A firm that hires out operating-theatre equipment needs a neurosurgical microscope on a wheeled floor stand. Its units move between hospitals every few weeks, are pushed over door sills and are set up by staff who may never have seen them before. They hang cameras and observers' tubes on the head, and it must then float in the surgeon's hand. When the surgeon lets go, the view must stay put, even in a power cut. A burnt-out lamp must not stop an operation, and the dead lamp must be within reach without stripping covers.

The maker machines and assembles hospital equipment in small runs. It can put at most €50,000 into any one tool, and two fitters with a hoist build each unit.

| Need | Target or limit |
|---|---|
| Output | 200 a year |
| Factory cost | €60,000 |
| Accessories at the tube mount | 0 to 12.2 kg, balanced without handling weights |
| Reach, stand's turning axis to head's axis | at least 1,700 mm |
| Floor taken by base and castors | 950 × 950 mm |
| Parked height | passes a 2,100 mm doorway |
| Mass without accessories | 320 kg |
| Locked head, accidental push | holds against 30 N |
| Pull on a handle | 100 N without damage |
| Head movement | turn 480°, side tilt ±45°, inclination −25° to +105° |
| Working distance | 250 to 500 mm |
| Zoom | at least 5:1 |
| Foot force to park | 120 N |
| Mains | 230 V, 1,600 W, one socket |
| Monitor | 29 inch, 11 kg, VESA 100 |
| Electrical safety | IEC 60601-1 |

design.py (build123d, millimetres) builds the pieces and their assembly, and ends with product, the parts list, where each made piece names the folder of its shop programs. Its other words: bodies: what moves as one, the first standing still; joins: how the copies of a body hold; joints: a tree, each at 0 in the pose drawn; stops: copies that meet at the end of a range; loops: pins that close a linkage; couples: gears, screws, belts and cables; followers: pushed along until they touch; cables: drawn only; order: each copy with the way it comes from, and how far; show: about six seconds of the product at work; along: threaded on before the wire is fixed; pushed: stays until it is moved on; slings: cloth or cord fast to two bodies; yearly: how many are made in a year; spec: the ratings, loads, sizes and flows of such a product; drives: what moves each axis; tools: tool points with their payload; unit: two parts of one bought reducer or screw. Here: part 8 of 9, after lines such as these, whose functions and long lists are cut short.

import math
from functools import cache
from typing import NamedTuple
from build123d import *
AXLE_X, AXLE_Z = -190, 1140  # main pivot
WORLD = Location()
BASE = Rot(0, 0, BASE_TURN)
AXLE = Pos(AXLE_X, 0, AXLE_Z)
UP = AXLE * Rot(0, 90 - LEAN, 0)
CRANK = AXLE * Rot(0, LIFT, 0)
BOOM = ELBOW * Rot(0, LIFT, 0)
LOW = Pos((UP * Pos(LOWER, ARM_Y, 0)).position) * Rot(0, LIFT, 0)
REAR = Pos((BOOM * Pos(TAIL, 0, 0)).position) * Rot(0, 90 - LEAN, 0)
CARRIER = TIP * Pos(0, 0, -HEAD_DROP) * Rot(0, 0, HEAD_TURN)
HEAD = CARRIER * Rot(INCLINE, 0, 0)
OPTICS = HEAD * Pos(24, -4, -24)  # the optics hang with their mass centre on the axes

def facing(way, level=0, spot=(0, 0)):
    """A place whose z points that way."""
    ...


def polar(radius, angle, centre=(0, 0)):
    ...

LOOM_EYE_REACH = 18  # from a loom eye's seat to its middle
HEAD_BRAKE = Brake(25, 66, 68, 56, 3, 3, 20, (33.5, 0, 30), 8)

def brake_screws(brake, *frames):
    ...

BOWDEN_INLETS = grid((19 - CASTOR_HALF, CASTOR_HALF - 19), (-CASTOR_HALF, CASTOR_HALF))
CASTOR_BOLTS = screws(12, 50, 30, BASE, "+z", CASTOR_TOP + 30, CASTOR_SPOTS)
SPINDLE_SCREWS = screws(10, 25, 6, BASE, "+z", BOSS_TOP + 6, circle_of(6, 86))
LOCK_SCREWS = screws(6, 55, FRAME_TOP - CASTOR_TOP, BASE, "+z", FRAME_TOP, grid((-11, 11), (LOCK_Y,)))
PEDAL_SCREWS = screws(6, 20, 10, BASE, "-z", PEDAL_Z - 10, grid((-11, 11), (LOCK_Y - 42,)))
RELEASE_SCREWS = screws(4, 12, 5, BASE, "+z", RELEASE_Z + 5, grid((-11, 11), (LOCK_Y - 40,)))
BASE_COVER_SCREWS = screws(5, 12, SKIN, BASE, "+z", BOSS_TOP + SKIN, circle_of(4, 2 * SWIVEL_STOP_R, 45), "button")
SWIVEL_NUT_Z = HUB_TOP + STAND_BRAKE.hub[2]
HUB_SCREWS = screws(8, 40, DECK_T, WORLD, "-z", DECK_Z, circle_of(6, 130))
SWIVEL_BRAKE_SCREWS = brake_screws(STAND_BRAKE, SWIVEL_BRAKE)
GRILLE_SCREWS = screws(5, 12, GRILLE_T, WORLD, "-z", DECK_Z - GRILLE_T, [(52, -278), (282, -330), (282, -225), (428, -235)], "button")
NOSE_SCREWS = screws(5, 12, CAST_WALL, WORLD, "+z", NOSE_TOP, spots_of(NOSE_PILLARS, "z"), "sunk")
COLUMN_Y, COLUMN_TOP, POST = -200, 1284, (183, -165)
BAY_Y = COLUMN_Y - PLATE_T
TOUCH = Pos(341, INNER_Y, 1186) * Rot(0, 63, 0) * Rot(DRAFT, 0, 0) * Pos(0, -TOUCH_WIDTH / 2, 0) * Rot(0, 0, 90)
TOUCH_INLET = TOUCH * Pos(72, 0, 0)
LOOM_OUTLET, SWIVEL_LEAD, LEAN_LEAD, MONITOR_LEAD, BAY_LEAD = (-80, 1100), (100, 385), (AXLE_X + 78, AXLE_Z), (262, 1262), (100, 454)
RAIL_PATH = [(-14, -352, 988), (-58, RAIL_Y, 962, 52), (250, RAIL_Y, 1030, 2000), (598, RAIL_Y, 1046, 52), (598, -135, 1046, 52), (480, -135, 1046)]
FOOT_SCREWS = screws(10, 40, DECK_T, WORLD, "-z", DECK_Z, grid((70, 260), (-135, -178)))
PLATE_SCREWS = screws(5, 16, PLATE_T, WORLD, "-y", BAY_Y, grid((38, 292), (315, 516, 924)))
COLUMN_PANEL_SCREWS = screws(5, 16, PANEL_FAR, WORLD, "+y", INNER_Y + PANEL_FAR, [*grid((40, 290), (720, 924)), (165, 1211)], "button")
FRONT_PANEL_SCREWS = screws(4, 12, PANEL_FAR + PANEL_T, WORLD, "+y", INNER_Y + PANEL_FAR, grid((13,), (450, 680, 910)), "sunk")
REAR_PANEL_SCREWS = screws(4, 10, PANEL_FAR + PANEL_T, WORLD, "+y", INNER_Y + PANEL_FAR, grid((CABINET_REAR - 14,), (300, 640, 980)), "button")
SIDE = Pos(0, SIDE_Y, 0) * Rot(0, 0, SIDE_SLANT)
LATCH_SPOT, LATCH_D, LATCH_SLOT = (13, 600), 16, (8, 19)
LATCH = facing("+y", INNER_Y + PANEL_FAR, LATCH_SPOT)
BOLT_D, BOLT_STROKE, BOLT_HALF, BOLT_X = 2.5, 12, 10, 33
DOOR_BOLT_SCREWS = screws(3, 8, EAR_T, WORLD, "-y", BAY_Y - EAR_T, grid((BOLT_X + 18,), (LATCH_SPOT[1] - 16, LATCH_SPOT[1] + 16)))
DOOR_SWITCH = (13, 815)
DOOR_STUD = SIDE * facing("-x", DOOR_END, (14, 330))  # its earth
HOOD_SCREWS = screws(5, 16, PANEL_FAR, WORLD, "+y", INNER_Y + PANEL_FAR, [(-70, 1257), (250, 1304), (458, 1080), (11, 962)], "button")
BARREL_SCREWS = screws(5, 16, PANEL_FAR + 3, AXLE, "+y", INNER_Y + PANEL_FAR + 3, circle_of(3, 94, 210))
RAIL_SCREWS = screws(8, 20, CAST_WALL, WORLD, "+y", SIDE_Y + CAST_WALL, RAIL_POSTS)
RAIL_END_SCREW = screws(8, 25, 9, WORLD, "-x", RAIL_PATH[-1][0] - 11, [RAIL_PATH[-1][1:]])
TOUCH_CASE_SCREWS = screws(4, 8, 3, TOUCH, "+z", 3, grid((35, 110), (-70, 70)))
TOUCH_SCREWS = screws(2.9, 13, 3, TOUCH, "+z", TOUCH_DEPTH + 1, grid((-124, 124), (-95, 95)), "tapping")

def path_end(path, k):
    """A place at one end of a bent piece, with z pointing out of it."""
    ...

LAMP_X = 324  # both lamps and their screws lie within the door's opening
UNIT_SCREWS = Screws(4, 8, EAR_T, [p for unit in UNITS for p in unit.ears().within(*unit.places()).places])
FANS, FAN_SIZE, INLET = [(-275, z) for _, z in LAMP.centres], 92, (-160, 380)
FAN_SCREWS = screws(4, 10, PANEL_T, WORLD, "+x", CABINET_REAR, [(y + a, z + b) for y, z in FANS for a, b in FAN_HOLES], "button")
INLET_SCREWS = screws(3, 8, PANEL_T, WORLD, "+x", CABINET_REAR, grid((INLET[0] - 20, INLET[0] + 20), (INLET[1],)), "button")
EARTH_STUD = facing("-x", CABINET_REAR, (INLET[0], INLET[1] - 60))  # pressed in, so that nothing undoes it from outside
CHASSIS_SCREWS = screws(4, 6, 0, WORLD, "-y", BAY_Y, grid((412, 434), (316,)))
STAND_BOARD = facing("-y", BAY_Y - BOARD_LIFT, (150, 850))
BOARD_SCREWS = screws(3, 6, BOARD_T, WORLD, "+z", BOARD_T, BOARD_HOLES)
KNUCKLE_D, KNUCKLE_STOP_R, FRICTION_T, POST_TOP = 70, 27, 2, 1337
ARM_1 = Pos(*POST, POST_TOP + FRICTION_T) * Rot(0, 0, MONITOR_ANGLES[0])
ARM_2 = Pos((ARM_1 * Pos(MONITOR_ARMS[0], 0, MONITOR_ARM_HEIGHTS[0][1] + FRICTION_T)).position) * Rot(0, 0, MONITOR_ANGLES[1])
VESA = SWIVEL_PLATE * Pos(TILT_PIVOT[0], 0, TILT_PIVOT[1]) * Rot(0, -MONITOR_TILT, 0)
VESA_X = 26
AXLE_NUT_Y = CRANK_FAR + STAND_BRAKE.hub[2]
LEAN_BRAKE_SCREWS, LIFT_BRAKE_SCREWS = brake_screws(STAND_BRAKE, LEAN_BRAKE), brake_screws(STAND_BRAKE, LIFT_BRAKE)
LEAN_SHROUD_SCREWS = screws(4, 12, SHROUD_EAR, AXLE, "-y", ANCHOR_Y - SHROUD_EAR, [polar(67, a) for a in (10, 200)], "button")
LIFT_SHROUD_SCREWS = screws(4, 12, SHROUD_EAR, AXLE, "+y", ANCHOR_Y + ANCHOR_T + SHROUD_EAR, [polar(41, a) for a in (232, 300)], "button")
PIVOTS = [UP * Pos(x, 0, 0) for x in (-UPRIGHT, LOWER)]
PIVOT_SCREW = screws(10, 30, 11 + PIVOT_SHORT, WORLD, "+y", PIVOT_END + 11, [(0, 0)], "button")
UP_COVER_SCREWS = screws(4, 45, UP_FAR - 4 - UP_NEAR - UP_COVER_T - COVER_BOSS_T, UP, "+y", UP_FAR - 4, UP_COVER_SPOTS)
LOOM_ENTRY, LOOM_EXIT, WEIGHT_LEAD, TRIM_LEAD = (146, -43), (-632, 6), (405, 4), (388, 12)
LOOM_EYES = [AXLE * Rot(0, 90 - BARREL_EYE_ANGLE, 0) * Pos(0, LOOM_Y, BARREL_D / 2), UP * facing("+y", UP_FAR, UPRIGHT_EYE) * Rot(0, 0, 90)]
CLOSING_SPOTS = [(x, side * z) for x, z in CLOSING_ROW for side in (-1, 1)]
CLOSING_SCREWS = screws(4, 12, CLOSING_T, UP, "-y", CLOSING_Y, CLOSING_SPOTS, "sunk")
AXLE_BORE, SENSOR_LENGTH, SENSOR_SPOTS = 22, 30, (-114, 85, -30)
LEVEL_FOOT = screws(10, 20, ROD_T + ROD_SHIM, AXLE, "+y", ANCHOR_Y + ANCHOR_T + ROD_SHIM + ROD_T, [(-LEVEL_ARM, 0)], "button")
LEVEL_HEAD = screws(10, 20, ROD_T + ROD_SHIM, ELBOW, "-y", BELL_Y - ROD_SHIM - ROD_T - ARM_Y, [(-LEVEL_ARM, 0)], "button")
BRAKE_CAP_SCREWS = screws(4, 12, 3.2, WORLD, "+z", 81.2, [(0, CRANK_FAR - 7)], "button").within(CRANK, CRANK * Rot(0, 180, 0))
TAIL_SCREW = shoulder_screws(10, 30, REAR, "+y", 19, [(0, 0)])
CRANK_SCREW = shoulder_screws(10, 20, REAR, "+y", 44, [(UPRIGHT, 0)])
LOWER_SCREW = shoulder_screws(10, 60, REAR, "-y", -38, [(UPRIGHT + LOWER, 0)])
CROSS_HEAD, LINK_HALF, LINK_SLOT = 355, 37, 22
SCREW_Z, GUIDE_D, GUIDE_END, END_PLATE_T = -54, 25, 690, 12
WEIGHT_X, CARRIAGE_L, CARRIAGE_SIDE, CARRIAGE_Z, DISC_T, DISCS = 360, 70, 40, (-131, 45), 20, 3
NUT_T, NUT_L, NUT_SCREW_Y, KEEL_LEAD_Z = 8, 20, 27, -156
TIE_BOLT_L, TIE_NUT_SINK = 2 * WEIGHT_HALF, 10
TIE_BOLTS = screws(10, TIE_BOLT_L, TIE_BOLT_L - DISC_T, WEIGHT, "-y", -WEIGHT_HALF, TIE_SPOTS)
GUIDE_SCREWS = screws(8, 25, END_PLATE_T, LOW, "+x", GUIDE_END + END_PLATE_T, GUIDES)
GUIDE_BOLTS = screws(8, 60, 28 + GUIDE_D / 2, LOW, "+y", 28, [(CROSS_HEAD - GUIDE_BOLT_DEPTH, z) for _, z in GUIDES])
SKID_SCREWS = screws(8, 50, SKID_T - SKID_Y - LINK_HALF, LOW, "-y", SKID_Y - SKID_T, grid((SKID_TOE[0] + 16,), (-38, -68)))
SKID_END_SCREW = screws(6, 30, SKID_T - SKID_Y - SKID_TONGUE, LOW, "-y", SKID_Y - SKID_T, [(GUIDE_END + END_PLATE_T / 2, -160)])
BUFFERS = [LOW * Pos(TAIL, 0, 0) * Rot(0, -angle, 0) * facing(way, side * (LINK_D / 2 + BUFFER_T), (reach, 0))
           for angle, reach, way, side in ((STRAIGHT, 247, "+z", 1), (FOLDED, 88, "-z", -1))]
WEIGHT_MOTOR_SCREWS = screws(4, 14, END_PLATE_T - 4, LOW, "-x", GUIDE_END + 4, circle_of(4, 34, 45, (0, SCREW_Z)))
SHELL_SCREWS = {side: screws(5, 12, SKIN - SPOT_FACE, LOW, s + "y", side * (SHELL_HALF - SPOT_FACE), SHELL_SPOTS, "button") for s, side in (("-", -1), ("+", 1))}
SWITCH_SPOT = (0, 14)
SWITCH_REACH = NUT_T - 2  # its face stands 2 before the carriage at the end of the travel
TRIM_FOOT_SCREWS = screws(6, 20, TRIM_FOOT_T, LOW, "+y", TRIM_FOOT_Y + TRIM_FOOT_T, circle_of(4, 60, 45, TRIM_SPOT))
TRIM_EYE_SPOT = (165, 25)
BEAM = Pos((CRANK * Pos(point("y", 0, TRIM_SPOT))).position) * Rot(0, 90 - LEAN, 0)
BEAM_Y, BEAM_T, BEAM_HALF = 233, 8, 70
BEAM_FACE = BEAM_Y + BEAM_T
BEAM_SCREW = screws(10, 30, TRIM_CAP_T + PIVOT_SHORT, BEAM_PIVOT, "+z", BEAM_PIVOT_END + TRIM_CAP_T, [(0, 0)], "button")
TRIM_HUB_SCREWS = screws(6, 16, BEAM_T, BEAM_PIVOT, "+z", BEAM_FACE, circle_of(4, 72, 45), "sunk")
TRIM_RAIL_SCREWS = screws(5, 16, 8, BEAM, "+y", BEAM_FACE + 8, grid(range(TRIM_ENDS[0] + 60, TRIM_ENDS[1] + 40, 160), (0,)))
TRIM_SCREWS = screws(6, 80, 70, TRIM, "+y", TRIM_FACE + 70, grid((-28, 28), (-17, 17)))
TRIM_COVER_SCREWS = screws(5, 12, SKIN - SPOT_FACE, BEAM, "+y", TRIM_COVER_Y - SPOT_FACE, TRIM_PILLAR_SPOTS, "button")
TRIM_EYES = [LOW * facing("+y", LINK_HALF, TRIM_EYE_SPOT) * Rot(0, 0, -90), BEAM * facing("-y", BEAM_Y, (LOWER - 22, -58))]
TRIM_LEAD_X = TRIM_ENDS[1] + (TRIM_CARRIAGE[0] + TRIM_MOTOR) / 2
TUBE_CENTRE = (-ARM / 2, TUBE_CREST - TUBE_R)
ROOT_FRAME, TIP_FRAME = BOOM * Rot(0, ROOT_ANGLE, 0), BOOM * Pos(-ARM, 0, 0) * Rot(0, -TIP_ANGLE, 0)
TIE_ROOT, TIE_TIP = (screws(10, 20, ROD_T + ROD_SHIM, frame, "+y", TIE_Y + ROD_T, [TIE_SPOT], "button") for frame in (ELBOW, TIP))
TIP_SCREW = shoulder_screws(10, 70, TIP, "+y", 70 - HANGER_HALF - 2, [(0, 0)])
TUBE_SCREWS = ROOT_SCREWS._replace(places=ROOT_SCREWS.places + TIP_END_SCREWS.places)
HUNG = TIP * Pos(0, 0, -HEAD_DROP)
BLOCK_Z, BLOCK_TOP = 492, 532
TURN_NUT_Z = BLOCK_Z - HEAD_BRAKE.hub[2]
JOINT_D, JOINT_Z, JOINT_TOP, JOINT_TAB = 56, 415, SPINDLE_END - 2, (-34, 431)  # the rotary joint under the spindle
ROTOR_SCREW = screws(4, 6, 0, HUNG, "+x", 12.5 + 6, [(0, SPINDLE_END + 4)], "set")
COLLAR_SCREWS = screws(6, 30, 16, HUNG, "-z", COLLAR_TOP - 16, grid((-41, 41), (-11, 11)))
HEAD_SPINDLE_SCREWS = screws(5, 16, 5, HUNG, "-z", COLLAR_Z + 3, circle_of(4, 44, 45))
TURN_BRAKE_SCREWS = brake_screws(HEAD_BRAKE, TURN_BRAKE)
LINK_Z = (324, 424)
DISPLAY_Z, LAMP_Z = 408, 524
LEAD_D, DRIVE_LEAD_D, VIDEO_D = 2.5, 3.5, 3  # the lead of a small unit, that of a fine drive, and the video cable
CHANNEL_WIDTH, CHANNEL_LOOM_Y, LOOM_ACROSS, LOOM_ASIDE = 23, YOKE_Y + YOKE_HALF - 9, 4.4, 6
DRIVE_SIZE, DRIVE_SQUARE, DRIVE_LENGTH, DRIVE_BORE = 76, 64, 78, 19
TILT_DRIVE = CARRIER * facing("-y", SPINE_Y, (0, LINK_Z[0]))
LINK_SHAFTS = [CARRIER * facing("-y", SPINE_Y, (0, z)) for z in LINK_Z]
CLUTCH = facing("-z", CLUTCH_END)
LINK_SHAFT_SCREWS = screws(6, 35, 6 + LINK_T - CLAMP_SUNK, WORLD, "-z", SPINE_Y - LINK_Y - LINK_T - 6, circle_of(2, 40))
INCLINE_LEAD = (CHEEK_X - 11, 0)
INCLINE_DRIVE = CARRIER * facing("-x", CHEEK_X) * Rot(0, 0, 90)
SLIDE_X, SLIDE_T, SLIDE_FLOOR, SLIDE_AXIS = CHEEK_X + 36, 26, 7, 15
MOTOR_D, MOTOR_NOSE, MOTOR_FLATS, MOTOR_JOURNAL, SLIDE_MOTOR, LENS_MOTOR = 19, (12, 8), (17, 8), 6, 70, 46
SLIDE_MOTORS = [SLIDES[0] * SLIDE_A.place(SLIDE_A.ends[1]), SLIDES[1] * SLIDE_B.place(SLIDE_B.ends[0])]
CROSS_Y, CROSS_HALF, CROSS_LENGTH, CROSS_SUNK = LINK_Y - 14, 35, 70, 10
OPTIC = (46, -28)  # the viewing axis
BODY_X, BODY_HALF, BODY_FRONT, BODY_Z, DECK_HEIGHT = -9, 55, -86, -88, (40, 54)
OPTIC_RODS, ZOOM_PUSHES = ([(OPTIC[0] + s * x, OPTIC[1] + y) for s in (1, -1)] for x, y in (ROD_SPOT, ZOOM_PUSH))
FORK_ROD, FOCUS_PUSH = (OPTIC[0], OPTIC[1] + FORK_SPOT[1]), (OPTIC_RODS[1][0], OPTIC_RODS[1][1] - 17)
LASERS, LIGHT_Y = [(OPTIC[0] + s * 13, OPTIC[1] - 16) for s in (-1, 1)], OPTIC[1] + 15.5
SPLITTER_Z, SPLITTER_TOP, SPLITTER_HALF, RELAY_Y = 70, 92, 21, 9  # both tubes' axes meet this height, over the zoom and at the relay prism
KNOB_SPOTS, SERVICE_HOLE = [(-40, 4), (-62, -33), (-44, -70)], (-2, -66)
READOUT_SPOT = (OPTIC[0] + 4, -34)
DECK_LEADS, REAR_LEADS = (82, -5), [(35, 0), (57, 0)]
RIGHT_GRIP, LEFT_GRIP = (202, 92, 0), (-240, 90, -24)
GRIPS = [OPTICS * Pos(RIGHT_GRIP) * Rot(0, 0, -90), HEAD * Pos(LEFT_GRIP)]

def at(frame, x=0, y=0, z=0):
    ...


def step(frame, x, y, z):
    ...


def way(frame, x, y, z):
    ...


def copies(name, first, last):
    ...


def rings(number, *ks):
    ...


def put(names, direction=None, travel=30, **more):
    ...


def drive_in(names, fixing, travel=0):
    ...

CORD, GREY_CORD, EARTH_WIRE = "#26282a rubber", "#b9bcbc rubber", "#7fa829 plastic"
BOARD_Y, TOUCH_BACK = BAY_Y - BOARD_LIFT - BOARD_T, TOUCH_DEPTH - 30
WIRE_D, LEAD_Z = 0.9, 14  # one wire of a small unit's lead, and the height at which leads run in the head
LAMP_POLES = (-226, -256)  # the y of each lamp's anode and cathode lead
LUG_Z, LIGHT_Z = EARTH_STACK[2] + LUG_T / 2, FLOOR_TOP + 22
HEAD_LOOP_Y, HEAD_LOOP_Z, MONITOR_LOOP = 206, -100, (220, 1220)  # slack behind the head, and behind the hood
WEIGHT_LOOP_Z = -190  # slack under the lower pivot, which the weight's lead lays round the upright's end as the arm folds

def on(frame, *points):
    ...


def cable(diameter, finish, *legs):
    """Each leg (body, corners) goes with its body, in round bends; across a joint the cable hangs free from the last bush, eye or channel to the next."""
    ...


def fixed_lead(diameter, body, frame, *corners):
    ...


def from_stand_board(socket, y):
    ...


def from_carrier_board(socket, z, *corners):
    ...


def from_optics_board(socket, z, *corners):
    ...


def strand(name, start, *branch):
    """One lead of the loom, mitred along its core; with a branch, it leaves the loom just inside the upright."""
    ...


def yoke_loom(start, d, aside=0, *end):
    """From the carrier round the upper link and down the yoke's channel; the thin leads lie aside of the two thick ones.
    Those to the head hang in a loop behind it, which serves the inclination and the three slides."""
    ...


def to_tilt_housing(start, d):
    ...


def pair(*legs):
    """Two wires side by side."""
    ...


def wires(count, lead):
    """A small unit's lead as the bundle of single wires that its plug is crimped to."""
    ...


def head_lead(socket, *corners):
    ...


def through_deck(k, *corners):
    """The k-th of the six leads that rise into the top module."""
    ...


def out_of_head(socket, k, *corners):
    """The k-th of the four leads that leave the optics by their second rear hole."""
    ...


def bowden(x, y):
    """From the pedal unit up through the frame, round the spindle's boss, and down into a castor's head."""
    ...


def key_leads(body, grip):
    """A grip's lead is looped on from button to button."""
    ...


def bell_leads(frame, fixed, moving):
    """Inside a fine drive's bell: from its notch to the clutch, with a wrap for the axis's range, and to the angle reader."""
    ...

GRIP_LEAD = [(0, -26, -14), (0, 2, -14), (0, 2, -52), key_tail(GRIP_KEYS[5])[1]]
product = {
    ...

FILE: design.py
    # Mains, 230 V 7 A: the fused, switched inlet feeds the 24 V supply and both lamp supplies; its earth goes to a stud on the rear panel,
    #   from there to the equipment plate, whose bare screw seats bond the units, the column and the other panels, and on to the door.
    # Lamp rails, 2 x 15 V 27 A: one supply and igniter for each lamp, and a 4 mm2 high-voltage lead for each pole. The computer lights one lamp at a time,
    #   by a lead to each supply (enable, lamp lit); the door switch stops both, and the lit lamp's supply drives the door's bolt. The light guide runs from the changer to the illuminator.
    # 24 V 21 A: video computer (touch panel, monitor), and the stand board behind its 15 A fuse. From there the bus (24 V fused at 6.3 A in one lead, CAN and
    #   release line in another) runs through the rotary joint to the carrier board, and on to the optics board, where it is terminated; so it is in the computer.
    #   Each socket that carries the CAN pair has a TVS array beside it.
    #   Stand board: swivel, lean and lift brakes (1.5 A each, fused at 2 A); weight motor with encoder and end switch, lean trim with encoder and
    #     lamp changer (2 A bridges); the lean's pair of torque sleeves and the lift's sleeve; both fans (fused at 1 A).
    #   Carrier board: turn brake and both clutches (0.5 A each); both fine drives with encoder and angle ring, and balance C (2 A bridges); display; status lamp.
    #   Optics board: focus, both zooms, balance A and B, iris and splitter (0.8 A bridges, each with its position input); four knobs; both grips;
    #     on 5 V, fused at 1 A, both lasers, camera and readout. The camera's own 75 ohm cable runs beside the bus to the video computer.
    # A grip's release button feeds the release line, and only then have the brakes their 24 V;
    #   the controller's switch lies in series, so that no single fault frees a brake, and all close when the power fails.
    "cables": [
        # parking brake
        *[bowden(*inlet) for inlet in BOWDEN_INLETS],
        # cabinet
        *[fixed_lead(6, "column", WORLD, (450, INLET[0], 358 + 12 * k), (410 - 14 * k, INLET[0], 358 + 12 * k), (410 - 14 * k, INLET[0], 296), (410 - 14 * k, y, 296), (281, y, 296), (281, y, z), (255, y, z))
          for k, (y, z) in enumerate(((-240, 350), (-256, 490)))],
        fixed_lead(6, "column", WORLD, (450, INLET[0], 382), (382, INLET[0], 382), (382, INLET[0], 296), (382, -308, 296), (281, -308, 296), (281, -308, 460), (210, -308, 520), (210, -308, 600),
                   (210, -270, 600), (210, -270, 633)),
        cable(3, EARTH_WIRE, ("column", [(450, INLET[0] + 8, 354), (434, INLET[0] + 8, 354), (434, INLET[0] + 24, 320), *on(EARTH_STUD, (0, 24, LUG_Z), (0, 4, LUG_Z))])),
        cable(3, EARTH_WIRE, ("column", [*on(EARTH_STUD, (0, -4, LUG_Z), (0, -74, LUG_Z)), *on(CHASSIS_SCREWS.places[1], (0, 0, 28), (0, 0, 4))])),
        cable(3, EARTH_WIRE, ("column", [*on(CHASSIS_SCREWS.places[0], (0, 0, 4), (0, 0, 124)), (450, -335, 330), (432, -330, 362)]), ("door", on(DOOR_STUD, (30, 0, 20), (16, 0, LUG_Z), (4, 0, LUG_Z)))),
        *[fixed_lead(5, "column", WORLD, (255, y, 565), (LAMP_X - 60, y, 565)) for y in LAMP_POLES],
        *[fixed_lead(5, "column", WORLD, (236, y, 743), (236, y, 790), (LAMP_X - 60, y, 790)) for y in LAMP_POLES],
        fixed_lead(3, "column", WORLD, (308, -276, 500), (255, -276, 500)),
        fixed_lead(3, "column", WORLD, (308, -286, 500), (260, -286, 500), (260, -286, 610), (236, -286, 610), (236, -286, 633)),
        fixed_lead(5, "column", WORLD, (255, -226, 426), (308, -226, 426)),
        fixed_lead(4, "column", WORLD, (DOOR_SWITCH[0], -303, DOOR_SWITCH[1] - 15), (DOOR_SWITCH[0], -303, 770), (30, -280, 720), (65, -280, 720)),
        fixed_lead(3, "column", WORLD, (80, -280, 633), (80, -280, 579)),
        fixed_lead(3, "column", WORLD, (BOLT_X + 40, BAY_Y - BOLT_HALF, LATCH_SPOT[1]), (92, BAY_Y - BOLT_HALF, LATCH_SPOT[1]), (92, BAY_Y - BOLT_HALF, 579)),

        fixed_lead(6, "column", WORLD, *from_stand_board("bus in", -252), (139, -252, 785), (40, -252, 785), (40, -252, 415), (65, -252, 415)),
        fixed_lead(4, "column", WORLD, *from_stand_board("computer", -335), (135, -335, 470), (340, -335, 470), (340, -316, 470)),
        fixed_lead(4, "column", WORLD, *from_stand_board("drive 3", -310), (232, -310, 868), (232, -310, 740), (LAMP_X - 50, -310, 740)),
        *[fixed_lead(4, "column", WORLD, *from_stand_board(f"fan {k}", -328 - 6 * k), (214, -328 - 6 * k, 914), (466 - 6 * k, -328 - 6 * k, 914), (466 - 6 * k, -328 - 6 * k, z + 20), (466 - 6 * k, y - FAN_SIZE / 2, z))
          for k, (y, z) in enumerate(FANS, 1)],
        cable(6, CORD, ("column", [(428, -225, 490), (458, -225, 490), (458, -170, 490), (435, -170, 540), (435, -170, 990), (335, -175, 1090), *on(TOUCH_INLET, (0, 0, -42), (0, 0, TOUCH_BACK))])),
        cable(6, GREY_CORD, ("column", [(428, -225, 470), (458, -225, 470), (458, -150, 470), (420, -150, 520), (420, -150, 990), (318, -150, 1090), (MONITOR_LEAD[0], -150, MONITOR_LEAD[1]), (MONITOR_LEAD[0], -84, MONITOR_LEAD[1]),
                                        (MONITOR_LEAD[0], -84, MONITOR_LOOP[1]), (MONITOR_LOOP[0], -84, MONITOR_LOOP[1]), (MONITOR_LOOP[0], -84, POST_TOP - 8), (MONITOR_LEAD[0] + 12, -116, POST_TOP - 8)]),
              ("monitor arm 1", on(ARM_1, (135, 0, -8), (180, 0, 14), (256, 0, 14), (296, 0, -12), (320, -40, -12), (250, -56, 10), (262, -112, 22), (326, -72, 28))),
              ("monitor arm 2", on(ARM_2, (90, 0, 6), (130, 0, 26), (180, 0, 26), (216, 0, 2), (236, 44, 2), (246, 62, 36))),
              ("monitor", on(VESA, (-128, -42, -205), (-100, -70, -100), (VESA_X, -70, -100)))),
        # the stand's brakes, torque sensors and trim motors
        fixed_lead(4, "column", WORLD, *from_stand_board("brake 1", -240), (188, -240, 795), (52, -240, 795), (52, -240, BAY_LEAD[1]), (BAY_LEAD[0], -240, BAY_LEAD[1]), (BAY_LEAD[0], -160, BAY_LEAD[1]),
                   (SWIVEL_LEAD[0], -160, SWIVEL_LEAD[1]), (SWIVEL_LEAD[0], -94, SWIVEL_LEAD[1]), (62, -62, 360), (46, -46, 360)),
        cable(4, CORD, ("column", [*from_stand_board("brake 2", -236), (224, -236, 854), (224, -236, 990), (20, -232, AXLE_Z), (LEAN_LEAD[0], -232, AXLE_Z), (LEAN_LEAD[0], -96, AXLE_Z)]),
              ("upright", on(AXLE, (52, -66, 52), (0, -66, 77), (-52, -66, 54), (-63, -66, 16)))),
        cable(4, CORD, ("column", [*from_stand_board("brake 3", -234), (216, -234, 862), (216, -230, 985), (30, -228, AXLE_Z + 6),
                                   *on(AXLE, *[(x, y, 0) for x, y in ((3, -228), (3, 8), (7.5, 40), (7.5, 64), (3, 82), (3, 130), (7.5, 170), (7.5, 211))], (7.5, 211, 14))]),
              ("crank", on(CRANK, (-30, 199, 54), (-46, 188, 54), (-58, 172, 38), (-62, 168, 20)))),
        *[fixed_lead(LEAD_D, "column", WORLD, *from_stand_board(f"sensor {k}", -244), (118 + 4 * k, -244, 900), (118 + 4 * k, -236, 1000), (20, -224, AXLE_Z - 8), *on(AXLE, (x, -224, z), (x, y - 40, z), (-8, y - 16, z), (-8, y, z)))
          for k, (x, z), y in zip((1, 2), ((-8, -2), (-2.5, 2)), SENSOR_SPOTS)],
        fixed_lead(LEAD_D, "column", AXLE, (-8, SENSOR_SPOTS[0] + SENSOR_LENGTH, -2), (-8, SENSOR_SPOTS[2], -2)),
        strand("weight", [*from_stand_board("drive 1", -240), (80, -240, 832), (80, -240, 980), (58, -227, 1070)], on(UP, (260, 2, -24), (*WEIGHT_LEAD, -24), (*WEIGHT_LEAD, -72)),
               ("lower link", on(LOW, (-20, -20, WEIGHT_LOOP_Z), (70, -10, WEIGHT_LOOP_Z), (180, 0, -120), (262, 0, -144), (340, 0, -144), (366, 0, KEEL_LEAD_Z), *[(GUIDE_END + 60, 0, z) for z in (KEEL_LEAD_Z, SCREW_Z - 21)]))),
        fixed_lead(3, "lower link", LOW, *[(GUIDE_END - SWITCH_REACH + x, *SWITCH_SPOT) for x in (40, 56)], (GUIDE_END - SWITCH_REACH + 56, 0, SCREW_Z + 21)),
        strand("trim", [*from_stand_board("drive 2", -238), (86, -238, 850), (86, -232, 980), (64, -219, 1064)], on(UP, (260, 8, -30), (*TRIM_LEAD, -30), (*TRIM_LEAD, -72)),
               ("lower link", on(LOW, (74, -12, -110), (TRIM_EYE_SPOT[0], LINK_HALF + LOOM_EYE_REACH, -110)) + on(TRIM_EYES[0], (50, 0, LOOM_EYE_REACH))),
               ("trim beam", on(TRIM_EYES[1], *[(x, 0, LOOM_EYE_REACH) for x in (-12, 14)])
                + on(TRIM_EYES[1], (42, 0, 5)) + on(BEAM, *[(x, BEAM_Y - 5, 0) for x in (TRIM_LEAD_X - 60, TRIM_LEAD_X)], (TRIM_LEAD_X, BEAM_FACE, 0)))),
        # bus, light guide and video cable: through the arm to the rotary joint, and from there to the head
        *[strand(name, [*[(x + aside, y, z) for x, y, z in from_stand_board("bus out", -262)], (161 + aside, -262, 970), (76 + aside, -216, 1056)]) for name, aside in (("power", -2.2), ("signal", 2.2))],
        strand("light", [(LAMP_X + 50, -300, 750), (420, -300, 750), (420, -300, 940), (150, -222, 990), (80, -222, 1076)]),
        strand("video", [(320, -316, 490), (320, -330, 490), (240, -330, 510), (240, -330, 930), (150, -236, 1000), (80, -229, 1086)]),
        fixed_lead(8, "carrier", CARRIER, *from_carrier_board("bus in", JOINT_Z)),
        cable(8, CORD, *yoke_loom(from_carrier_board("bus out", 396, (8, 35, 424)), -LOOM_ACROSS), ("head", on(OPTICS, (REAR_LEADS[0][0], 120, 0)) + from_optics_board("bus in", 0)[1][::-1])),
        cable(8, CORD, *yoke_loom([(0, 0, JOINT_Z), (0, 0, 390), (33, 43, 390), (30, 37, 432)], LOOM_ACROSS), ("head", on(OPTICS, (OPTIC[0], 150, LIGHT_Z), (OPTIC[0], 68, LIGHT_Z)))),
        cable(VIDEO_D, CORD, *yoke_loom([(14, -8, JOINT_Z), (14, -8, 402), (32, 14, 402), (24, 48, 440)], 0, -LOOM_ASIDE),
              ("head", on(OPTICS, *[(REAR_LEADS[1][0], y, 0) for y in (120, 70)], (68, 46, LEAD_Z), *through_deck(0, (72, -24, 116), (OPTIC[0] + 14.5, -24, 116))))),
        # carrier
        *wires(2, fixed_lead(LEAD_D, "carrier", CARRIER, *from_carrier_board("brake 1", 400, (45, 0, 430), (45, 0, BLOCK_Z - 12), (HEAD_BRAKE.body / 2, 0, BLOCK_Z - 12)))),
        fixed_lead(LEAD_D, "carrier", CARRIER, *from_carrier_board("brake 2", 390, (47, 36, 390), (47, 43, 277), (-3, 43, 277), (-3, 43, LINK_Z[0] - DRIVE_SIZE / 2))),
        fixed_lead(DRIVE_LEAD_D, "carrier", CARRIER, *from_carrier_board("drive 1", 392, (-48, 20, 392), (-48, 44, 275), (-9, 44, 275), (-9, 44, LINK_Z[0] - DRIVE_SIZE / 2))),
        fixed_lead(LEAD_D, "carrier", CARRIER, *from_carrier_board("display", 392, (0, -36, DISPLAY_Z), (0, -55.5, DISPLAY_Z))),
        *pair(("carrier", on(CARRIER, *from_carrier_board("lamp", 396, (12, -46, 440), (12, -49.4, 484), (0, -50.3, 508), (0, -50.6, LAMP_Z - 6), (0, -52, LAMP_Z))))),
        *[cable(diameter, CORD, *to_tilt_housing(from_carrier_board(socket, 398, *inside), d), ("tilt housing", on(CARRIER, (x, 60, 64 + d), (x, y, 64 + d), (x, y, DRIVE_SIZE / 2))))
          for diameter, socket, inside, d, x, y in ((DRIVE_LEAD_D, "drive 2", [(-14, 32, 404), (-6, 33, 446), (-4, 44, 464)], 0, INCLINE_LEAD[0] - 3.5, 0), (LEAD_D, "brake 3", [(34, 28, 440), (20, 40, 470)], LOOM_ACROSS, INCLINE_LEAD[0] + 4, -3))],
        *wires(5, cable(LEAD_D, CORD, *to_tilt_housing(from_carrier_board("drive 3", 392, (-10, 34, 404), (-12, 38, 450)), -LOOM_ACROSS),
                        ("bottom link", on(CARRIER, (-110, 92, 50), (-176, 96, 44), (-176, 96, 0), (-176, CROSS_Y + MOTOR_D / 2, 0))))),
        *bell_leads(TILT_DRIVE, "carrier", "lower tilt link"), *bell_leads(INCLINE_DRIVE, "tilt housing", "cradle"),
        # head
        *wires(5, head_lead("focus", (92, -10, LEAD_Z), (92, -46, LEAD_Z), (*polar(9.5, 45, FOCUS_PUSH), LEAD_Z))),
        head_lead("iris", (12, 46, LEAD_Z), (12, 46, -50), (OPTIC[0] - 18, 46, -50)),
        *[wire for k, x, angle, (u, v) in zip((1, 2), (22, 70), (135, 45), LASERS)
          for wire in wires(2, head_lead(f"laser {k}", (x, 45, LEAD_Z), (x, 45, -25), (x, v + 9, -25), (*polar(3, angle, (u, v)), -25)))],
        *wires(5, head_lead("zoom 1", *through_deck(2, (ZOOM_PUSHES[0][0], -2.5, 112), (*ZOOM_PUSHES[0], 112), (*ZOOM_PUSHES[0], DECK_HEIGHT[1] + LENS_MOTOR)))),
        *wires(5, head_lead("zoom 2", *through_deck(1, (ZOOM_PUSHES[1][0], ZOOM_PUSHES[1][1] + 9.5, 90)))),
        head_lead("splitter", *through_deck(3, (OPTIC[0] + SPLITTER_HALF, -12, 80))),
        head_lead("camera", *through_deck(4, (OPTIC[0] + 14.5, -17, 106))),
        *wires(3, head_lead("knob 4", *through_deck(5, (72, -44, 110), (72, -64, 100), (83.4, -64, 100)))),
        *wires(3, head_lead("knob 1", (94, 10, 20), (94, KNOB_SPOTS[0][0], 20), (94, KNOB_SPOTS[0][0], KNOB_SPOTS[0][1] + 5))),
        *[wire for k, down, (y, z) in zip((2, 3), (-20, -16), KNOB_SPOTS[1:])
          for wire in wires(3, head_lead(f"knob {k}", (94.5, 24, LEAD_Z + 2), (94.5, down, LEAD_Z + 2), (94.5, down, z), (94.5, y + 5, z)))],
        head_lead("readout", (94, 0, 24), (94, -72, 24), (94, -72, READOUT_SPOT[1] + 20), (READOUT_SPOT[0], -74, READOUT_SPOT[1]), (READOUT_SPOT[0], BODY_FRONT + 1.8, READOUT_SPOT[1])),
        *wires(5, cable(LEAD_D, CORD, out_of_head("balance A", 1, (56, 150, 16)), ("cradle", on(SLIDE_MOTORS[0], (0, 0, SLIDE_MOTOR + 12), (0, 0, SLIDE_MOTOR))))),
        *wires(5, cable(LEAD_D, CORD, out_of_head("balance B", 2, (-19, 92, -8), (-19, 92, -30)),
                        ("slide A", on(HEAD, *[(SLIDE_X + SLIDE_T + SLIDE_AXIS, y, z) for y, z in ((38, -76), (38, 92), (MOTOR_D / 2, 92))])))),
        cable(LEAD_D, GREY_CORD, out_of_head("right grip", 3, (150, RIGHT_GRIP[1], -11), (170, RIGHT_GRIP[1], -14)), ("head", on(GRIPS[0], *GRIP_LEAD))),
        cable(LEAD_D, GREY_CORD, out_of_head("left grip", 0, (-26, 100, -4)),
              ("cradle", on(HEAD, (-34, 40, -66), (-38, -50, -66), (-44, *polar(70, 205)), (-168, *polar(70, 205)), (-196, 10, -38)) + on(GRIPS[1], (0, -46, -14), *GRIP_LEAD))),
        *key_leads("head", GRIPS[0]), *key_leads("cradle", GRIPS[1]),
    ],
    "tools": [{"on": "Optics deck-1", "at": at(OPTICS, OPTIC[0], 0, DECK_HEIGHT[1]), "payload_kg": 12.2}],
    "show": [
        {"move": {"lean": 14, "lift": 12}, "seconds": 1.2},
        {"move": {"swivel": 25, "head turn": 60}, "seconds": 1.2},
        {"move": {"lean": 6, "lift": -20, "side tilt": 20}, "seconds": 1.4},
        {"move": {"incline": 80, "main tube tilt": 30, "side tilt": 0, "zoom 1": 4, "zoom 2": 7.4, "focus": 10}, "seconds": 1.2},
        {"move": {"swivel": 0, "lean": 0, "lift": 0, "head turn": 0, "incline": 0, "main tube tilt": 0}, "seconds": 1.5},
    ],
    "spec": {"grams": 320000, "volts": 230, "watts": 1600, "mates": [["Tilt head plate-1", "VESA 100"]]},
    "order": [
        # base
        put(["Base frame-1"]),
        put(["Castor head-1", "Castor fork-1", "Castor wheels-1", "Castor tyre-1", "Castor tyre-2"], [0, 0, -1], 40),
        put(["Castor head-2", "Castor fork-2", "Castor wheels-2", "Castor tyre-3", "Castor tyre-4"], [0, 0, -1], 40),
        put(["Castor head-3", "Castor fork-3", "Castor wheels-3", "Castor tyre-5", "Castor tyre-6"], [0, 0, -1], 40),
        put(["Castor head-4", "Castor fork-4", "Castor wheels-4", "Castor tyre-7", "Castor tyre-8"], [0, 0, -1], 40),
        drive_in(copies("Castor bolt", 1, 4), CASTOR_BOLTS),
        {"group": "pedals", "steps": [
            put(["Pedal unit-1", "Pedal lever-1", "Release lever-1"]),
            put(["Brake pedal-1"], way(BASE, 0, -1, 0), 30),
            drive_in(["Pedal screw-1", "Pedal screw-2"], PEDAL_SCREWS),
            put(["Release pedal-1"], [0, 0, 1], 30),
            drive_in(["Release screw-1", "Release screw-2"], RELEASE_SCREWS),
        ]},
        put(["@pedals"], way(BASE, 0, -1, 0), 120),
        drive_in(["Lock screw-1", "Lock screw-2"], LOCK_SCREWS),
        put(["Base cover-1"], [0, 0, 1], 120),
        drive_in(copies("Base cover screw", 1, 4), BASE_COVER_SCREWS),
        put(["Pedal apron-1"], way(BASE, 0, -1, 0), 50),
        put(["Dowel 12x36-1"], [0, 0, 1], 36),
        put(["Swivel spindle-1"], [0, 0, 1], 30),
        drive_in(copies("Spindle screw", 1, 6), SPINDLE_SCREWS),
        # swivel and column
        {"group": "turret", "steps": [
            put(["Deck-1"]),
            put(["Air grille-1"], [0, 0, -1], 30),
            drive_in(copies("Grille screw", 1, 4), GRILLE_SCREWS),
            put(["Swivel hub-1"], [0, 0, 1], 30),
            drive_in(copies("Hub screw", 1, 6), HUB_SCREWS),
            put(["Bearing 6010 inner ring-1", "Bearing 6010 outer ring-1"], [0, 0, -1], 80),
            put(["Bearing spacer-1", "Inner spacer 32-1"], [0, 0, -1], 70),
            put(["Bearing 6010 inner ring-2", "Bearing 6010 outer ring-2"], [0, 0, -1], 60),
            put(["Dowel 12x36-2"], [0, 0, -1], 36),
            put(copies("Pillar M5x130", 1, 4), [0, 0, 1], 15),
            put(["Column-1"], [0, 0, 1], 30),
            drive_in(copies("Foot screw", 1, 4), FOOT_SCREWS),
        ]},
        put(["@turret"], [0, 0, 1], 180),
        put(["Key 50-1"], way(BASE, 1, 0, 0), 15),
        put(["Stand brake magnet-1", "Stand brake armature-1"], [0, 0, 1], 80),
        drive_in(copies("Stand brake screw", 1, 4), SWIVEL_BRAKE_SCREWS),
        put(["Lock nut KM10-1"], way(Pos(0, 0, SWIVEL_NUT_Z), 0, 0, 1), 30),
        put(["Inner panel-1"], path=[[0, 15, 0], [0, 0, 1100]]),
        drive_in(copies("Column panel screw", 1, 5), COLUMN_PANEL_SCREWS),
        put(["Loom gland-1"], [0, 1, 0], 12),
        put(["Cable bush 12-1"], [0, 1, 0], 12),
        put(["Cable bush 9-1"], [0, 1, 0], 12),
        put(["Cable bush 12-2"], [0, 1, 0], 12),
        {"group": "axle", "steps": [
            put(["Main axle-1"]),
            put(["Key 50-2"], [0, 0, 1], 15),
            put(["Column key-1"], [0, 0, 1], 15),
            put(["Torque sensor-3"], [0, -1, 0], 220),
            put(["Torque sensor-1"], [0, -1, 0], 150),
            put(["Torque sensor-2"], [0, 1, 0], 130),
        ]},
        put(["@axle"], [0, 1, 0], 120),
        put(["Lock nut KM10-2"], way(AXLE * facing("-y", COLUMN_Y), 0, 0, 1), 30),
        # lamp bay and cabinet
        put(["Equipment plate-1"], [0, -1, 0], 30),
        drive_in(copies("Plate screw", 1, 6), PLATE_SCREWS),
        put(["Cable bush 24-1"], [0, -1, 0], 12),
        put(["Xenon lamp-1", "Xenon lamp-2"], [0, -1, 0], 30),
        put(["Lamp changer-1"], [0, -1, 0], 30),
        put(["Lamp supply-1", "Lamp supply-2"], [0, -1, 0], 30),
        put(["DC supply-1"], [0, -1, 0], 30),
        put(["Video computer-1"], [0, -1, 0], 30),
        drive_in(copies("Unit screw", 1, 14), UNIT_SCREWS),
        drive_in(["Chassis earth screw-1", "Chassis earth screw-2"], CHASSIS_SCREWS),
        put(["Door bolt body-1", "Door bolt-1"], [0, -1, 0], 30),
        drive_in(copies("Door bolt screw", 1, 2), DOOR_BOLT_SCREWS),
        put(copies("Pillar M3x10", 1, 4), [0, -1, 0], 15),
        put(["Axis board-1"], [0, -1, 0], 30),
        drive_in(copies("Board screw", 1, 4), BOARD_SCREWS.within(STAND_BOARD)),
        {"group": "front panel", "steps": [
            put(["Front panel-1"]),
            put(copies("Clinch nut", 1, 3), [0, -1, 0], 8),
            put(["Door switch-1"], [0, 1, 0], 20),
        ]},
        put(["@front panel"], [0, -1, 0], 320),
        {"group": "door", "steps": [
            put(["Door-1"]),
            put(["Door magnet-1"], [0, -1, 0], 8),
            put(["Earth stud-2"], way(SIDE, 1, 0, 0), 15),
            *[put([copy], way(SIDE, -1, 0, 0), 15) for copy in ("Earth washer-2", "Earth nut-3", "Earth lug-2", "Earth nut-4")],
            put(copies("Hinge stud", 5, 8), way(SIDE, 0, -1, 0), 15),
        ]},
        {"group": "rear panel", "steps": [
            put(["Rear panel-1"]),
            put(copies("Clinch nut", 4, 6), [0, -1, 0], 8),
            put(["Fan-1", "Fan-2"], [-1, 0, 0], 15),
            drive_in(copies("Fan screw", 1, 8), FAN_SCREWS),
            put(["Mains inlet-1"], [-1, 0, 0], 20),
            drive_in(["Inlet screw-1", "Inlet screw-2"], INLET_SCREWS),
            put(["Earth stud-1"], [1, 0, 0], 15),
            *[put([copy], [-1, 0, 0], 15) for copy in ("Earth washer-1", "Earth nut-1", "Earth lug-1", "Earth nut-2")],
            put(copies("Hinge stud", 1, 4), way(SIDE, 0, -1, 0), 15),
            *[put([f"Hinge foot-{k}", f"Hinge neck-{k}"], way(SIDE, 0, 1, 0), 30) for k in (1, 2)],
            put(copies("Hinge nut", 1, 4), way(SIDE, 0, 1, 0), 15),
            put(["@door"], way(SIDE, 0, -1, 0), 120),
            put(copies("Hinge nut", 5, 8), way(SIDE, 0, 1, 0), 15),
        ]},
        put(["@rear panel"], [0, -1, 0], 320),
        {"group": "rail", "steps": [
            put(["Push rail-1"]),
            put(["Rail post-1", "Rail post-2"], [0, 1, 0], 40),
            put(["Rail plug-1"], [-1, 0, 0], 30),
            put(["Rail cap-1"], way(path_end(RAIL_PATH, 0), 0, 0, 1), 30),
        ]},
        {"group": "hood", "steps": [
            put(["Hood-1"]),
            put(["Hook-1", "Hook-2"], [-1, 0, 0], 20),
            put(["@rail"], [0, -1, 0], 60),
            drive_in(["Rail screw-1", "Rail screw-2"], RAIL_SCREWS),
            drive_in(["Rail end screw-1"], RAIL_END_SCREW),
            put(["Touch case-1"], way(TOUCH, -1, 0, 0), 300),
            drive_in(copies("Touch case screw", 1, 4), TOUCH_CASE_SCREWS),
            put(["Touch panel-1", "Touch glass-1"], way(TOUCH, 0, 0, 1), 40),
            drive_in(copies("Touch screw", 1, 4), TOUCH_SCREWS),
            put(["Hood cap-1"], [0, -1, 0], 30),
        ]},
        put(["@hood"], [0, -1, 0], 320),
        drive_in(copies("Front panel screw", 1, 3), FRONT_PANEL_SCREWS),
        drive_in(copies("Rear panel screw", 1, 3), REAR_PANEL_SCREWS),
        drive_in(copies("Hood screw", 1, 4), HOOD_SCREWS),
        put(["Nose cover-1"], [0, 0, 1], 170),
        drive_in(copies("Nose screw", 1, 4), NOSE_SCREWS),
        put(["Latch body-1", "Latch stud-1"], [0, 1, 0], 220, turn={"at": at(LATCH), "axis": [0, 1, 0], "angle": 90}),
        put(["Barrel-1"], [0, 1, 0], 330),
        drive_in(copies("Barrel screw", 1, 3), BARREL_SCREWS),
        # upright
        {"group": "upper cover", "steps": [
            put(["Upper cover-1"]),
            put(copies("Cover boss", 1, 4), [0, 1, 0], 15),
        ]},
        {"group": "lower cover", "steps": [
            put(["Lower cover-1"]),
            put(copies("Cover boss", 5, 8), [0, 1, 0], 15),
            put(["Entry gland-1"], [0, -1, 0], 15),
        ]},

        {"group": "upright", "steps": [
            put(["Upright-1"]),
            put(["Bearing 6010 inner ring-3", "Bearing 6010 outer ring-3"], [0, 1, 0], 80),
            put(["Bearing spacer-2", "Inner spacer 32-2"], [0, 1, 0], 70),
            put(["Bearing 6010 inner ring-4", "Bearing 6010 outer ring-4"], [0, 1, 0], 60),
            put(["Circlip-1"], [0, 1, 0], 15),
            put(["Dowel 20x60-1"], [0, 1, 0], 60),
            put(["Stand brake magnet-2", "Stand brake armature-2"], [0, -1, 0], 30),
            drive_in(copies("Stand brake screw", 5, 8), LEAN_BRAKE_SCREWS),
            put(["Lock pin body-1", "Lock pin-1"], [0, -1, 0], 65),
            put(["Exit bush-1"], way(UP, 0, 0, 1), 25),
            put(["Loom eye-2"], [0, 1, 0], 10),
            put(["Closing plate-1"], [0, -1, 0], 30),
            drive_in(copies("Closing screw", 1, len(CLOSING_SPOTS)), CLOSING_SCREWS),
            put(["@upper cover"], [0, -1, 0], 30),
            put(["@lower cover"], [0, -1, 0], 30),
            drive_in(copies("Upright cover screw", 1, 8), UP_COVER_SCREWS),
            put(["Pivot pin-1"], [0, -1, 0], 170),
            put(["Hub cap-1"], [0, -1, 0], 20),
        ]},
        put(["Loom eye-1"], way(LOOM_EYES[0], 0, 0, 1), 10),
        put(["@upright"], [0, 1, 0], 310),
        put(["Axle spacer-1"], [0, 1, 0], 190),
        put(["Dowel 8x70-1"], [0, 0, 1], 70),
        {"group": "anchor plate", "steps": [
            put(["Anchor plate-1"]),
            put(["Lean shroud-1"], [0, -1, 0], 20),
            drive_in(copies("Shroud screw", 1, 2), LEAN_SHROUD_SCREWS, 25),
            put(["Lift shroud-1"], [0, 1, 0], 20),
            drive_in(copies("Shroud screw", 3, 4), LIFT_SHROUD_SCREWS, 55),
        ]},
        put(["@anchor plate"], [0, 1, 0], 180),
        # curved arm
        {"group": "level rod", "steps": [
            put(["Level rod-1"]),
            *[put([f"Bearing 6000 inner ring-{k}", f"Bearing 6000 outer ring-{k}"], [0, 1, 0], 18) for k in (1, 2)],
            put(["Rod shim-3"], [0, -1, 0], 10),
        ]},
        {"group": "bell crank", "steps": [
            put(["Bell crank-1"]),
            put(["Bearing 6906 inner ring-3", "Bearing 6906 outer ring-3"], [0, -1, 0], 60),
            put(["Far spacer-1"], [0, 1, 0], 10),
            put(["Rod shim-1"], [0, -1, 0], 10),
            put(["@level rod"], [0, -1, 0], 20),
            drive_in(["Rod screw-1"], LEVEL_HEAD),
        ]},
        {"group": "tie rod", "steps": [
            put(["Tie rod-1"]),
            *[put([f"Bearing 6000 inner ring-{k}", f"Bearing 6000 outer ring-{k}"], [0, -1, 0], 18) for k in (3, 4)],
            put(["Rod shim-2", "Rod shim-4"], [0, -1, 0], 10),
        ]},
        {"group": "curved arm", "steps": [
            put(["Elbow housing-1"]),
            put(["Bearing 6906 inner ring-1", "Bearing 6906 outer ring-1"], [0, -1, 0], 100),
            put(["Bearing 6906 inner ring-2", "Bearing 6906 outer ring-2"], [0, -1, 0], 60),
            put(["Needle bearing inner ring-1", "Needle bearing outer ring-1"], [0, -1, 0], 60),
            put(["Tail sleeve-1"], [0, -1, 0], 30),
            put(["Curved tube-1"], way(ROOT_FRAME, -1, 0, 0), 70),
            put(["@bell crank"], [0, 0, -1], 200),
            put(["@tie rod"], way(TIP_FRAME, -1, 0, 0), 150, turn={"at": at(BOOM, TUBE_CENTRE[0] + 30, 0, TUBE_CENTRE[1]), "axis": [0, -1, 0], "angle": 36}),
            drive_in(["Rod screw-2"], TIE_ROOT),
            put(["Tip housing-1"], way(TIP_FRAME, -1, 0, 0), 260),
            drive_in(copies("Tube screw", 1, 4), TUBE_SCREWS),
            put(["Near spacer-1"], way(UP, 1, 0, 0), 160),
            put(["Pivot washer-1"], [0, -1, 0], 10),
            put(["Tip cover-1"], [0, -1, 0], 10),
        ]},
        put(["@curved arm"], way(UP, -1, 0, 0), 120),
        put(["Pivot pin-2"], [0, -1, 0], 170),
        put(["Hub cap-2"], [0, -1, 0], 20),
        put(["Pivot cap-1"], [0, 1, 0], 30),
        drive_in(["Pivot screw-1"], PIVOT_SCREW.within(PIVOTS[0])),
        drive_in(["Rod screw-3"], LEVEL_FOOT),
        # lift crank, lower link and counterweight
        put(["Axle spacer-2"], [0, 1, 0], 150),
        put(["Axle spacer-3"], [0, 1, 0], 150),
        {"group": "crank", "steps": [
            put(["Lift crank-1"]),
            put(["Bearing 6010 inner ring-5", "Bearing 6010 outer ring-5"], [0, -1, 0], 60),
            put(["Bearing 6010 inner ring-6", "Bearing 6010 outer ring-6"], [0, -1, 0], 60),
            put(["Circlip-2"], [0, -1, 0], 15),
            put(["Bearing 6001 inner ring-1", "Bearing 6001 outer ring-1"], [0, -1, 0], 60),
            put(["Bearing 6001 inner ring-2", "Bearing 6001 outer ring-2"], [0, -1, 0], 60),
            put(["Collar 3.9-1"], [0, -1, 0], 15.9),
            put(["Dowel 20x85-1"], [0, -1, 0], 85),
            put(["Trim pin-1"], [0, 1, 0], 30),
        ]},
        put(["@crank"], [0, 1, 0], 160),
        put(["Key 50-3"], [0, 0, 1], 15),
        put(["Stand brake magnet-3", "Stand brake armature-3"], [0, 1, 0], 80),
        drive_in(copies("Stand brake screw", 9, 12), LIFT_BRAKE_SCREWS),
        put(["Lock nut KM10-3"], way(AXLE * facing("+y", AXLE_NUT_Y), 0, 0, 1), 30),
        put(["Brake cap-1"], [0, 1, 0], 100),
        put(["Brake cap screw-1"], way(BRAKE_CAP_SCREWS.places[0], 0, 0, 1), 15),
        put(["Brake cap screw-2"], way(BRAKE_CAP_SCREWS.places[1], 0, 0, 1), 15),
        put(["Pivot washer-2"], [0, 1, 0], 110),
        {"group": "weight carriage", "steps": [
            put(["Weight carriage-1"]),
            put(["Bush 25x20-1", "Bush 25x20-2"], way(LOW, -1, 0, 0), 30),
            put(["Bush 25x20-3", "Bush 25x20-4"], way(LOW, 1, 0, 0), 30),
        ]},
        {"group": "counterweight", "steps": [
            put(["Outer cheek-1"]),
            drive_in(["Tie bolt-1", "Tie bolt-2"], TIE_BOLTS, 30),
            *[put([piece], [0, -1, 0], TIE_BOLT_L) for piece in (*copies("Weight disc", 1, DISCS), "@weight carriage", *copies("Weight disc", DISCS + 1, 2 * DISCS), "Inner cheek-1")],
            put(["Tie nut-1", "Tie nut-2"], [0, -1, 0], 25),
        ]},
        {"group": "weight drive", "steps": [
            put(["Weight motor-1", "Weight screw-1", "Weight nut-1"]),
            put(["End plate-1"], path=[step(LOW, -5, 0, 0), [0, -110, 0]]),
            put(["Weight motor screw-1"], path=[step(WEIGHT_MOTOR_SCREWS.places[0], 0, 0, 25), [0, 100, 0]]),
            put(["Weight motor screw-2"], path=[step(WEIGHT_MOTOR_SCREWS.places[0], 0, 0, 25), [0, -100, 0]]),
            put(["Weight motor screw-3"], path=[step(WEIGHT_MOTOR_SCREWS.places[0], 0, 0, 25), [0, -100, 0]]),
            put(["Weight motor screw-4"], path=[step(WEIGHT_MOTOR_SCREWS.places[0], 0, 0, 25), [0, 100, 0]]),
            put(["End switch-1"], way(LOW, 1, 0, 0), 45),
        ]},
        {"group": "lower link", "steps": [
            put(["Lower link-1"]),
            put(["Bearing 6906 inner ring-4", "Bearing 6906 outer ring-4"], [0, -1, 0], 100),
            put(["Long spacer-1"], [0, -1, 0], 100),
            put(["Bearing 6906 inner ring-5", "Bearing 6906 outer ring-5"], [0, -1, 0], 60),
            put(["Guide rod-1", "Guide rod-2"], way(LOW, 1, 0, 0), 50),
            drive_in(["Guide bolt-1", "Guide bolt-2"], GUIDE_BOLTS, 75),
            *[put([f"Buffer-{k}"], way(place, 0, 0, -1), 40) for k, place in enumerate(BUFFERS, 1)],
            put(["Pillar M5x90-1"], [0, -1, 0], 15),
            put(["Pillar M5x90-2"], [0, 1, 0], 15),
            put(["@counterweight"], way(LOW, 1, 0, 0), 400),
            put(["@weight drive"], way(LOW, 1, 0, 0), 320),
            drive_in(["Guide screw-1", "Guide screw-2"], GUIDE_SCREWS),
            put(["Nut screw-1"], path=[step(LOW, 130, 0, 0), [0, -80, 0]]),
            put(["Nut screw-2"], path=[step(LOW, 130, 0, 0), [0, 80, 0]]),
            put(["Near shell-1"], [0, -1, 0], 140),
            drive_in(copies("Shell screw", 1, 3), SHELL_SCREWS[-1]),
            put(["Far shell-1"], [0, 1, 0], 140),
            drive_in(copies("Shell screw", 4, 6), SHELL_SCREWS[1]),
        ]},
        put(["@lower link"], [0, 1, 0], 110),
        put(["Pivot cap-2"], [0, 1, 0], 30),
        drive_in(["Pivot screw-2"], PIVOT_SCREW.within(PIVOTS[1])),
        {"group": "rear link", "steps": [
            put(["Link tube-1"]),
            put(["Link fork-1"], way(REAR, -1, 0, 0), 40),
            put(["Link eye-1"], way(REAR, 1, 0, 0), 40),
            put(["Link boss-1"], [0, 1, 0], 60),
            put(["Needle bearing inner ring-2", "Needle bearing outer ring-2"], [0, 1, 0], 60),
            put(["Lower sleeve-1"], [0, 1, 0], 50),
        ]},
        put(["@rear link"], way(UP, 0, 0, 1), 150),
        drive_in(["Tail screw-1"], TAIL_SCREW),
        drive_in(["Crank screw-1"], CRANK_SCREW),
        drive_in(["Lower screw-1"], LOWER_SCREW),
        put(["Skid spacer-1", "Skid spacer-2", "Skid end spacer-1"], [0, -1, 0], 20),
        {"group": "skid", "steps": [
            put(["Skid-1"]),
            put(["Skid rubber-1"], way(LOW, 0, 0, -1), 10),
        ]},
        put(["@skid"], [0, -1, 0], 20),
        drive_in(["Skid screw-1", "Skid screw-2"], SKID_SCREWS),
        drive_in(["Skid end screw-1"], SKID_END_SCREW),
        # lean trim
        put(["Trim pivot-1"], [0, 1, 0], 20),
        drive_in(copies("Trim pivot screw", 1, 4), TRIM_FOOT_SCREWS),
        put(["Loom eye-3"], [0, 1, 0], 10),
        {"group": "trim hub", "steps": [
            put(["Trim hub-1"]),
            put(rings(6906, 6), [0, -1, 0], 20),
            put(["Long spacer-2"], [0, 1, 0], 100),
            put(rings(6906, 7), [0, 1, 0], 30),
        ]},
        {"group": "trim beam", "steps": [
            put(["Trim beam-1"]),
            put(rings(6001, 7), [0, -1, 0], 15),
            put(["@trim hub"], [0, -1, 0], 20),
            drive_in(copies("Trim hub screw", 1, 4), TRIM_HUB_SCREWS),
            put(["Loom eye-4"], [0, -1, 0], 10),
            put(copies("Pillar M5x125", 1, 3), [0, 1, 0], 15),
        ]},
        put(["@trim beam"], [0, 1, 0], 110),
        put(["Trim cap-1"], [0, 1, 0], 20),
        drive_in(["Trim cap screw-1"], BEAM_SCREW, 40),
        put(["Trim slide-1", "Trim carriage-1"], [0, 1, 0], 100),
        drive_in(copies("Trim slide screw", 1, 5), TRIM_RAIL_SCREWS, 50),
        put(["Trim weight-1"], [0, 1, 0], 100),
        drive_in(copies("Trim weight screw", 1, 4), TRIM_SCREWS, 65),
        put(["Trim cover-1"], [0, 1, 0], 110),
        drive_in(copies("Shell screw", 7, 9), TRIM_COVER_SCREWS),
        # hanger and carrier
        {"group": "hanger", "steps": [
            put(["Hanger-1"]),
            put(["Bearing 6001 inner ring-3", "Bearing 6001 outer ring-3"], [0, -1, 0], 60),
            put(["Collar 30-1"], [0, -1, 0], 42),
            put(["Bearing 6001 inner ring-4", "Bearing 6001 outer ring-4"], [0, -1, 0], 60),
            put(["Collar 3.9-2"], [0, 1, 0], 15.9),
            put(["Collar 1.9-1"], [0, -1, 0], 13.9),
            put(["Hanger collar-1"], [0, 0, -1], 30),
            drive_in(copies("Collar screw", 1, 4), COLLAR_SCREWS),
            put(["Dowel 5x16-1"], [0, 0, -1], 16),
            put(["Head spindle-1"], [0, 0, -1], 30),
            drive_in(copies("Head spindle screw", 1, 4), HEAD_SPINDLE_SCREWS),
        ]},
        put(["@hanger"], [-1, 0, 0], 220),
        drive_in(["Tip screw-1"], TIP_SCREW),
        drive_in(["Rod screw-4"], TIE_TIP),
        put(["Stop ring-1"], [0, 0, -1], 100),
        {"group": "carrier block", "steps": [
            put(["Carrier block-1"]),
            put(["Bearing 6805 inner ring-1", "Bearing 6805 outer ring-1"], [0, 0, -1], 60),
            put(["Turn spacer-1", "Inner spacer 23-1"], [0, 0, -1], 40),
            put(["Bearing 6805 inner ring-2", "Bearing 6805 outer ring-2"], [0, 0, -1], 60),
            put(["Dowel 5x16-2"], [0, 0, 1], 16),
        ]},
        put(["@carrier block"], [0, 0, -1], 100),
        put(["Key 25-1"], [1, 0, 0], 15),
        put(["Head brake magnet-1", "Head brake armature-1"], [0, 0, -1], 50),
        drive_in(copies("Head brake screw", 1, 4), TURN_BRAKE_SCREWS, 40),
        put(["Lock nut KM5-1"], way(HUNG * facing("-z", TURN_NUT_Z), 0, 0, 1), 30),
        put(["Rotary joint rotor-1", "Rotary joint stator-1"], [0, 0, -1], 30),
        drive_in(["Rotor screw-1"], ROTOR_SCREW),
        {"group": "lower tilt link", "steps": [
            put(["Tilt link-1"]),
            put(["Link clamp-1"], way(CARRIER, 0, -1, 0), 30),
            put(["Dowel 8x18-1"], way(CARRIER, 0, -1, 0), 18),
            put(["Lower shaft-1"], way(CARRIER, 0, 1, 0), 110),
            drive_in(["Link shaft screw-1", "Link shaft screw-2"], LINK_SHAFT_SCREWS.within(LINK_SHAFTS[0])),
        ]},
        {"group": "upper tilt link", "steps": [
            put(["Tilt link-2"]),
            put(["Link clamp-2"], way(CARRIER, 0, -1, 0), 30),
            put(["Upper shaft-1"], way(CARRIER, 0, 1, 0), 110),
            drive_in(["Link shaft screw-3", "Link shaft screw-4"], LINK_SHAFT_SCREWS.within(LINK_SHAFTS[1])),
        ]},
        {"group": "tilt drive", "steps": [
            put(["Fine drive-1", "Fine drive output-1"]),
            put(["Clutch magnet-1", "Clutch armature-1"], way(TILT_DRIVE, 0, 0, -1), 40),
            drive_in(copies("Head brake screw", 5, 8), brake_screws(HEAD_BRAKE, TILT_DRIVE * CLUTCH), 40),
            put(["Angle ring-1"], way(TILT_DRIVE, 0, 0, -1), 20),
        ]},
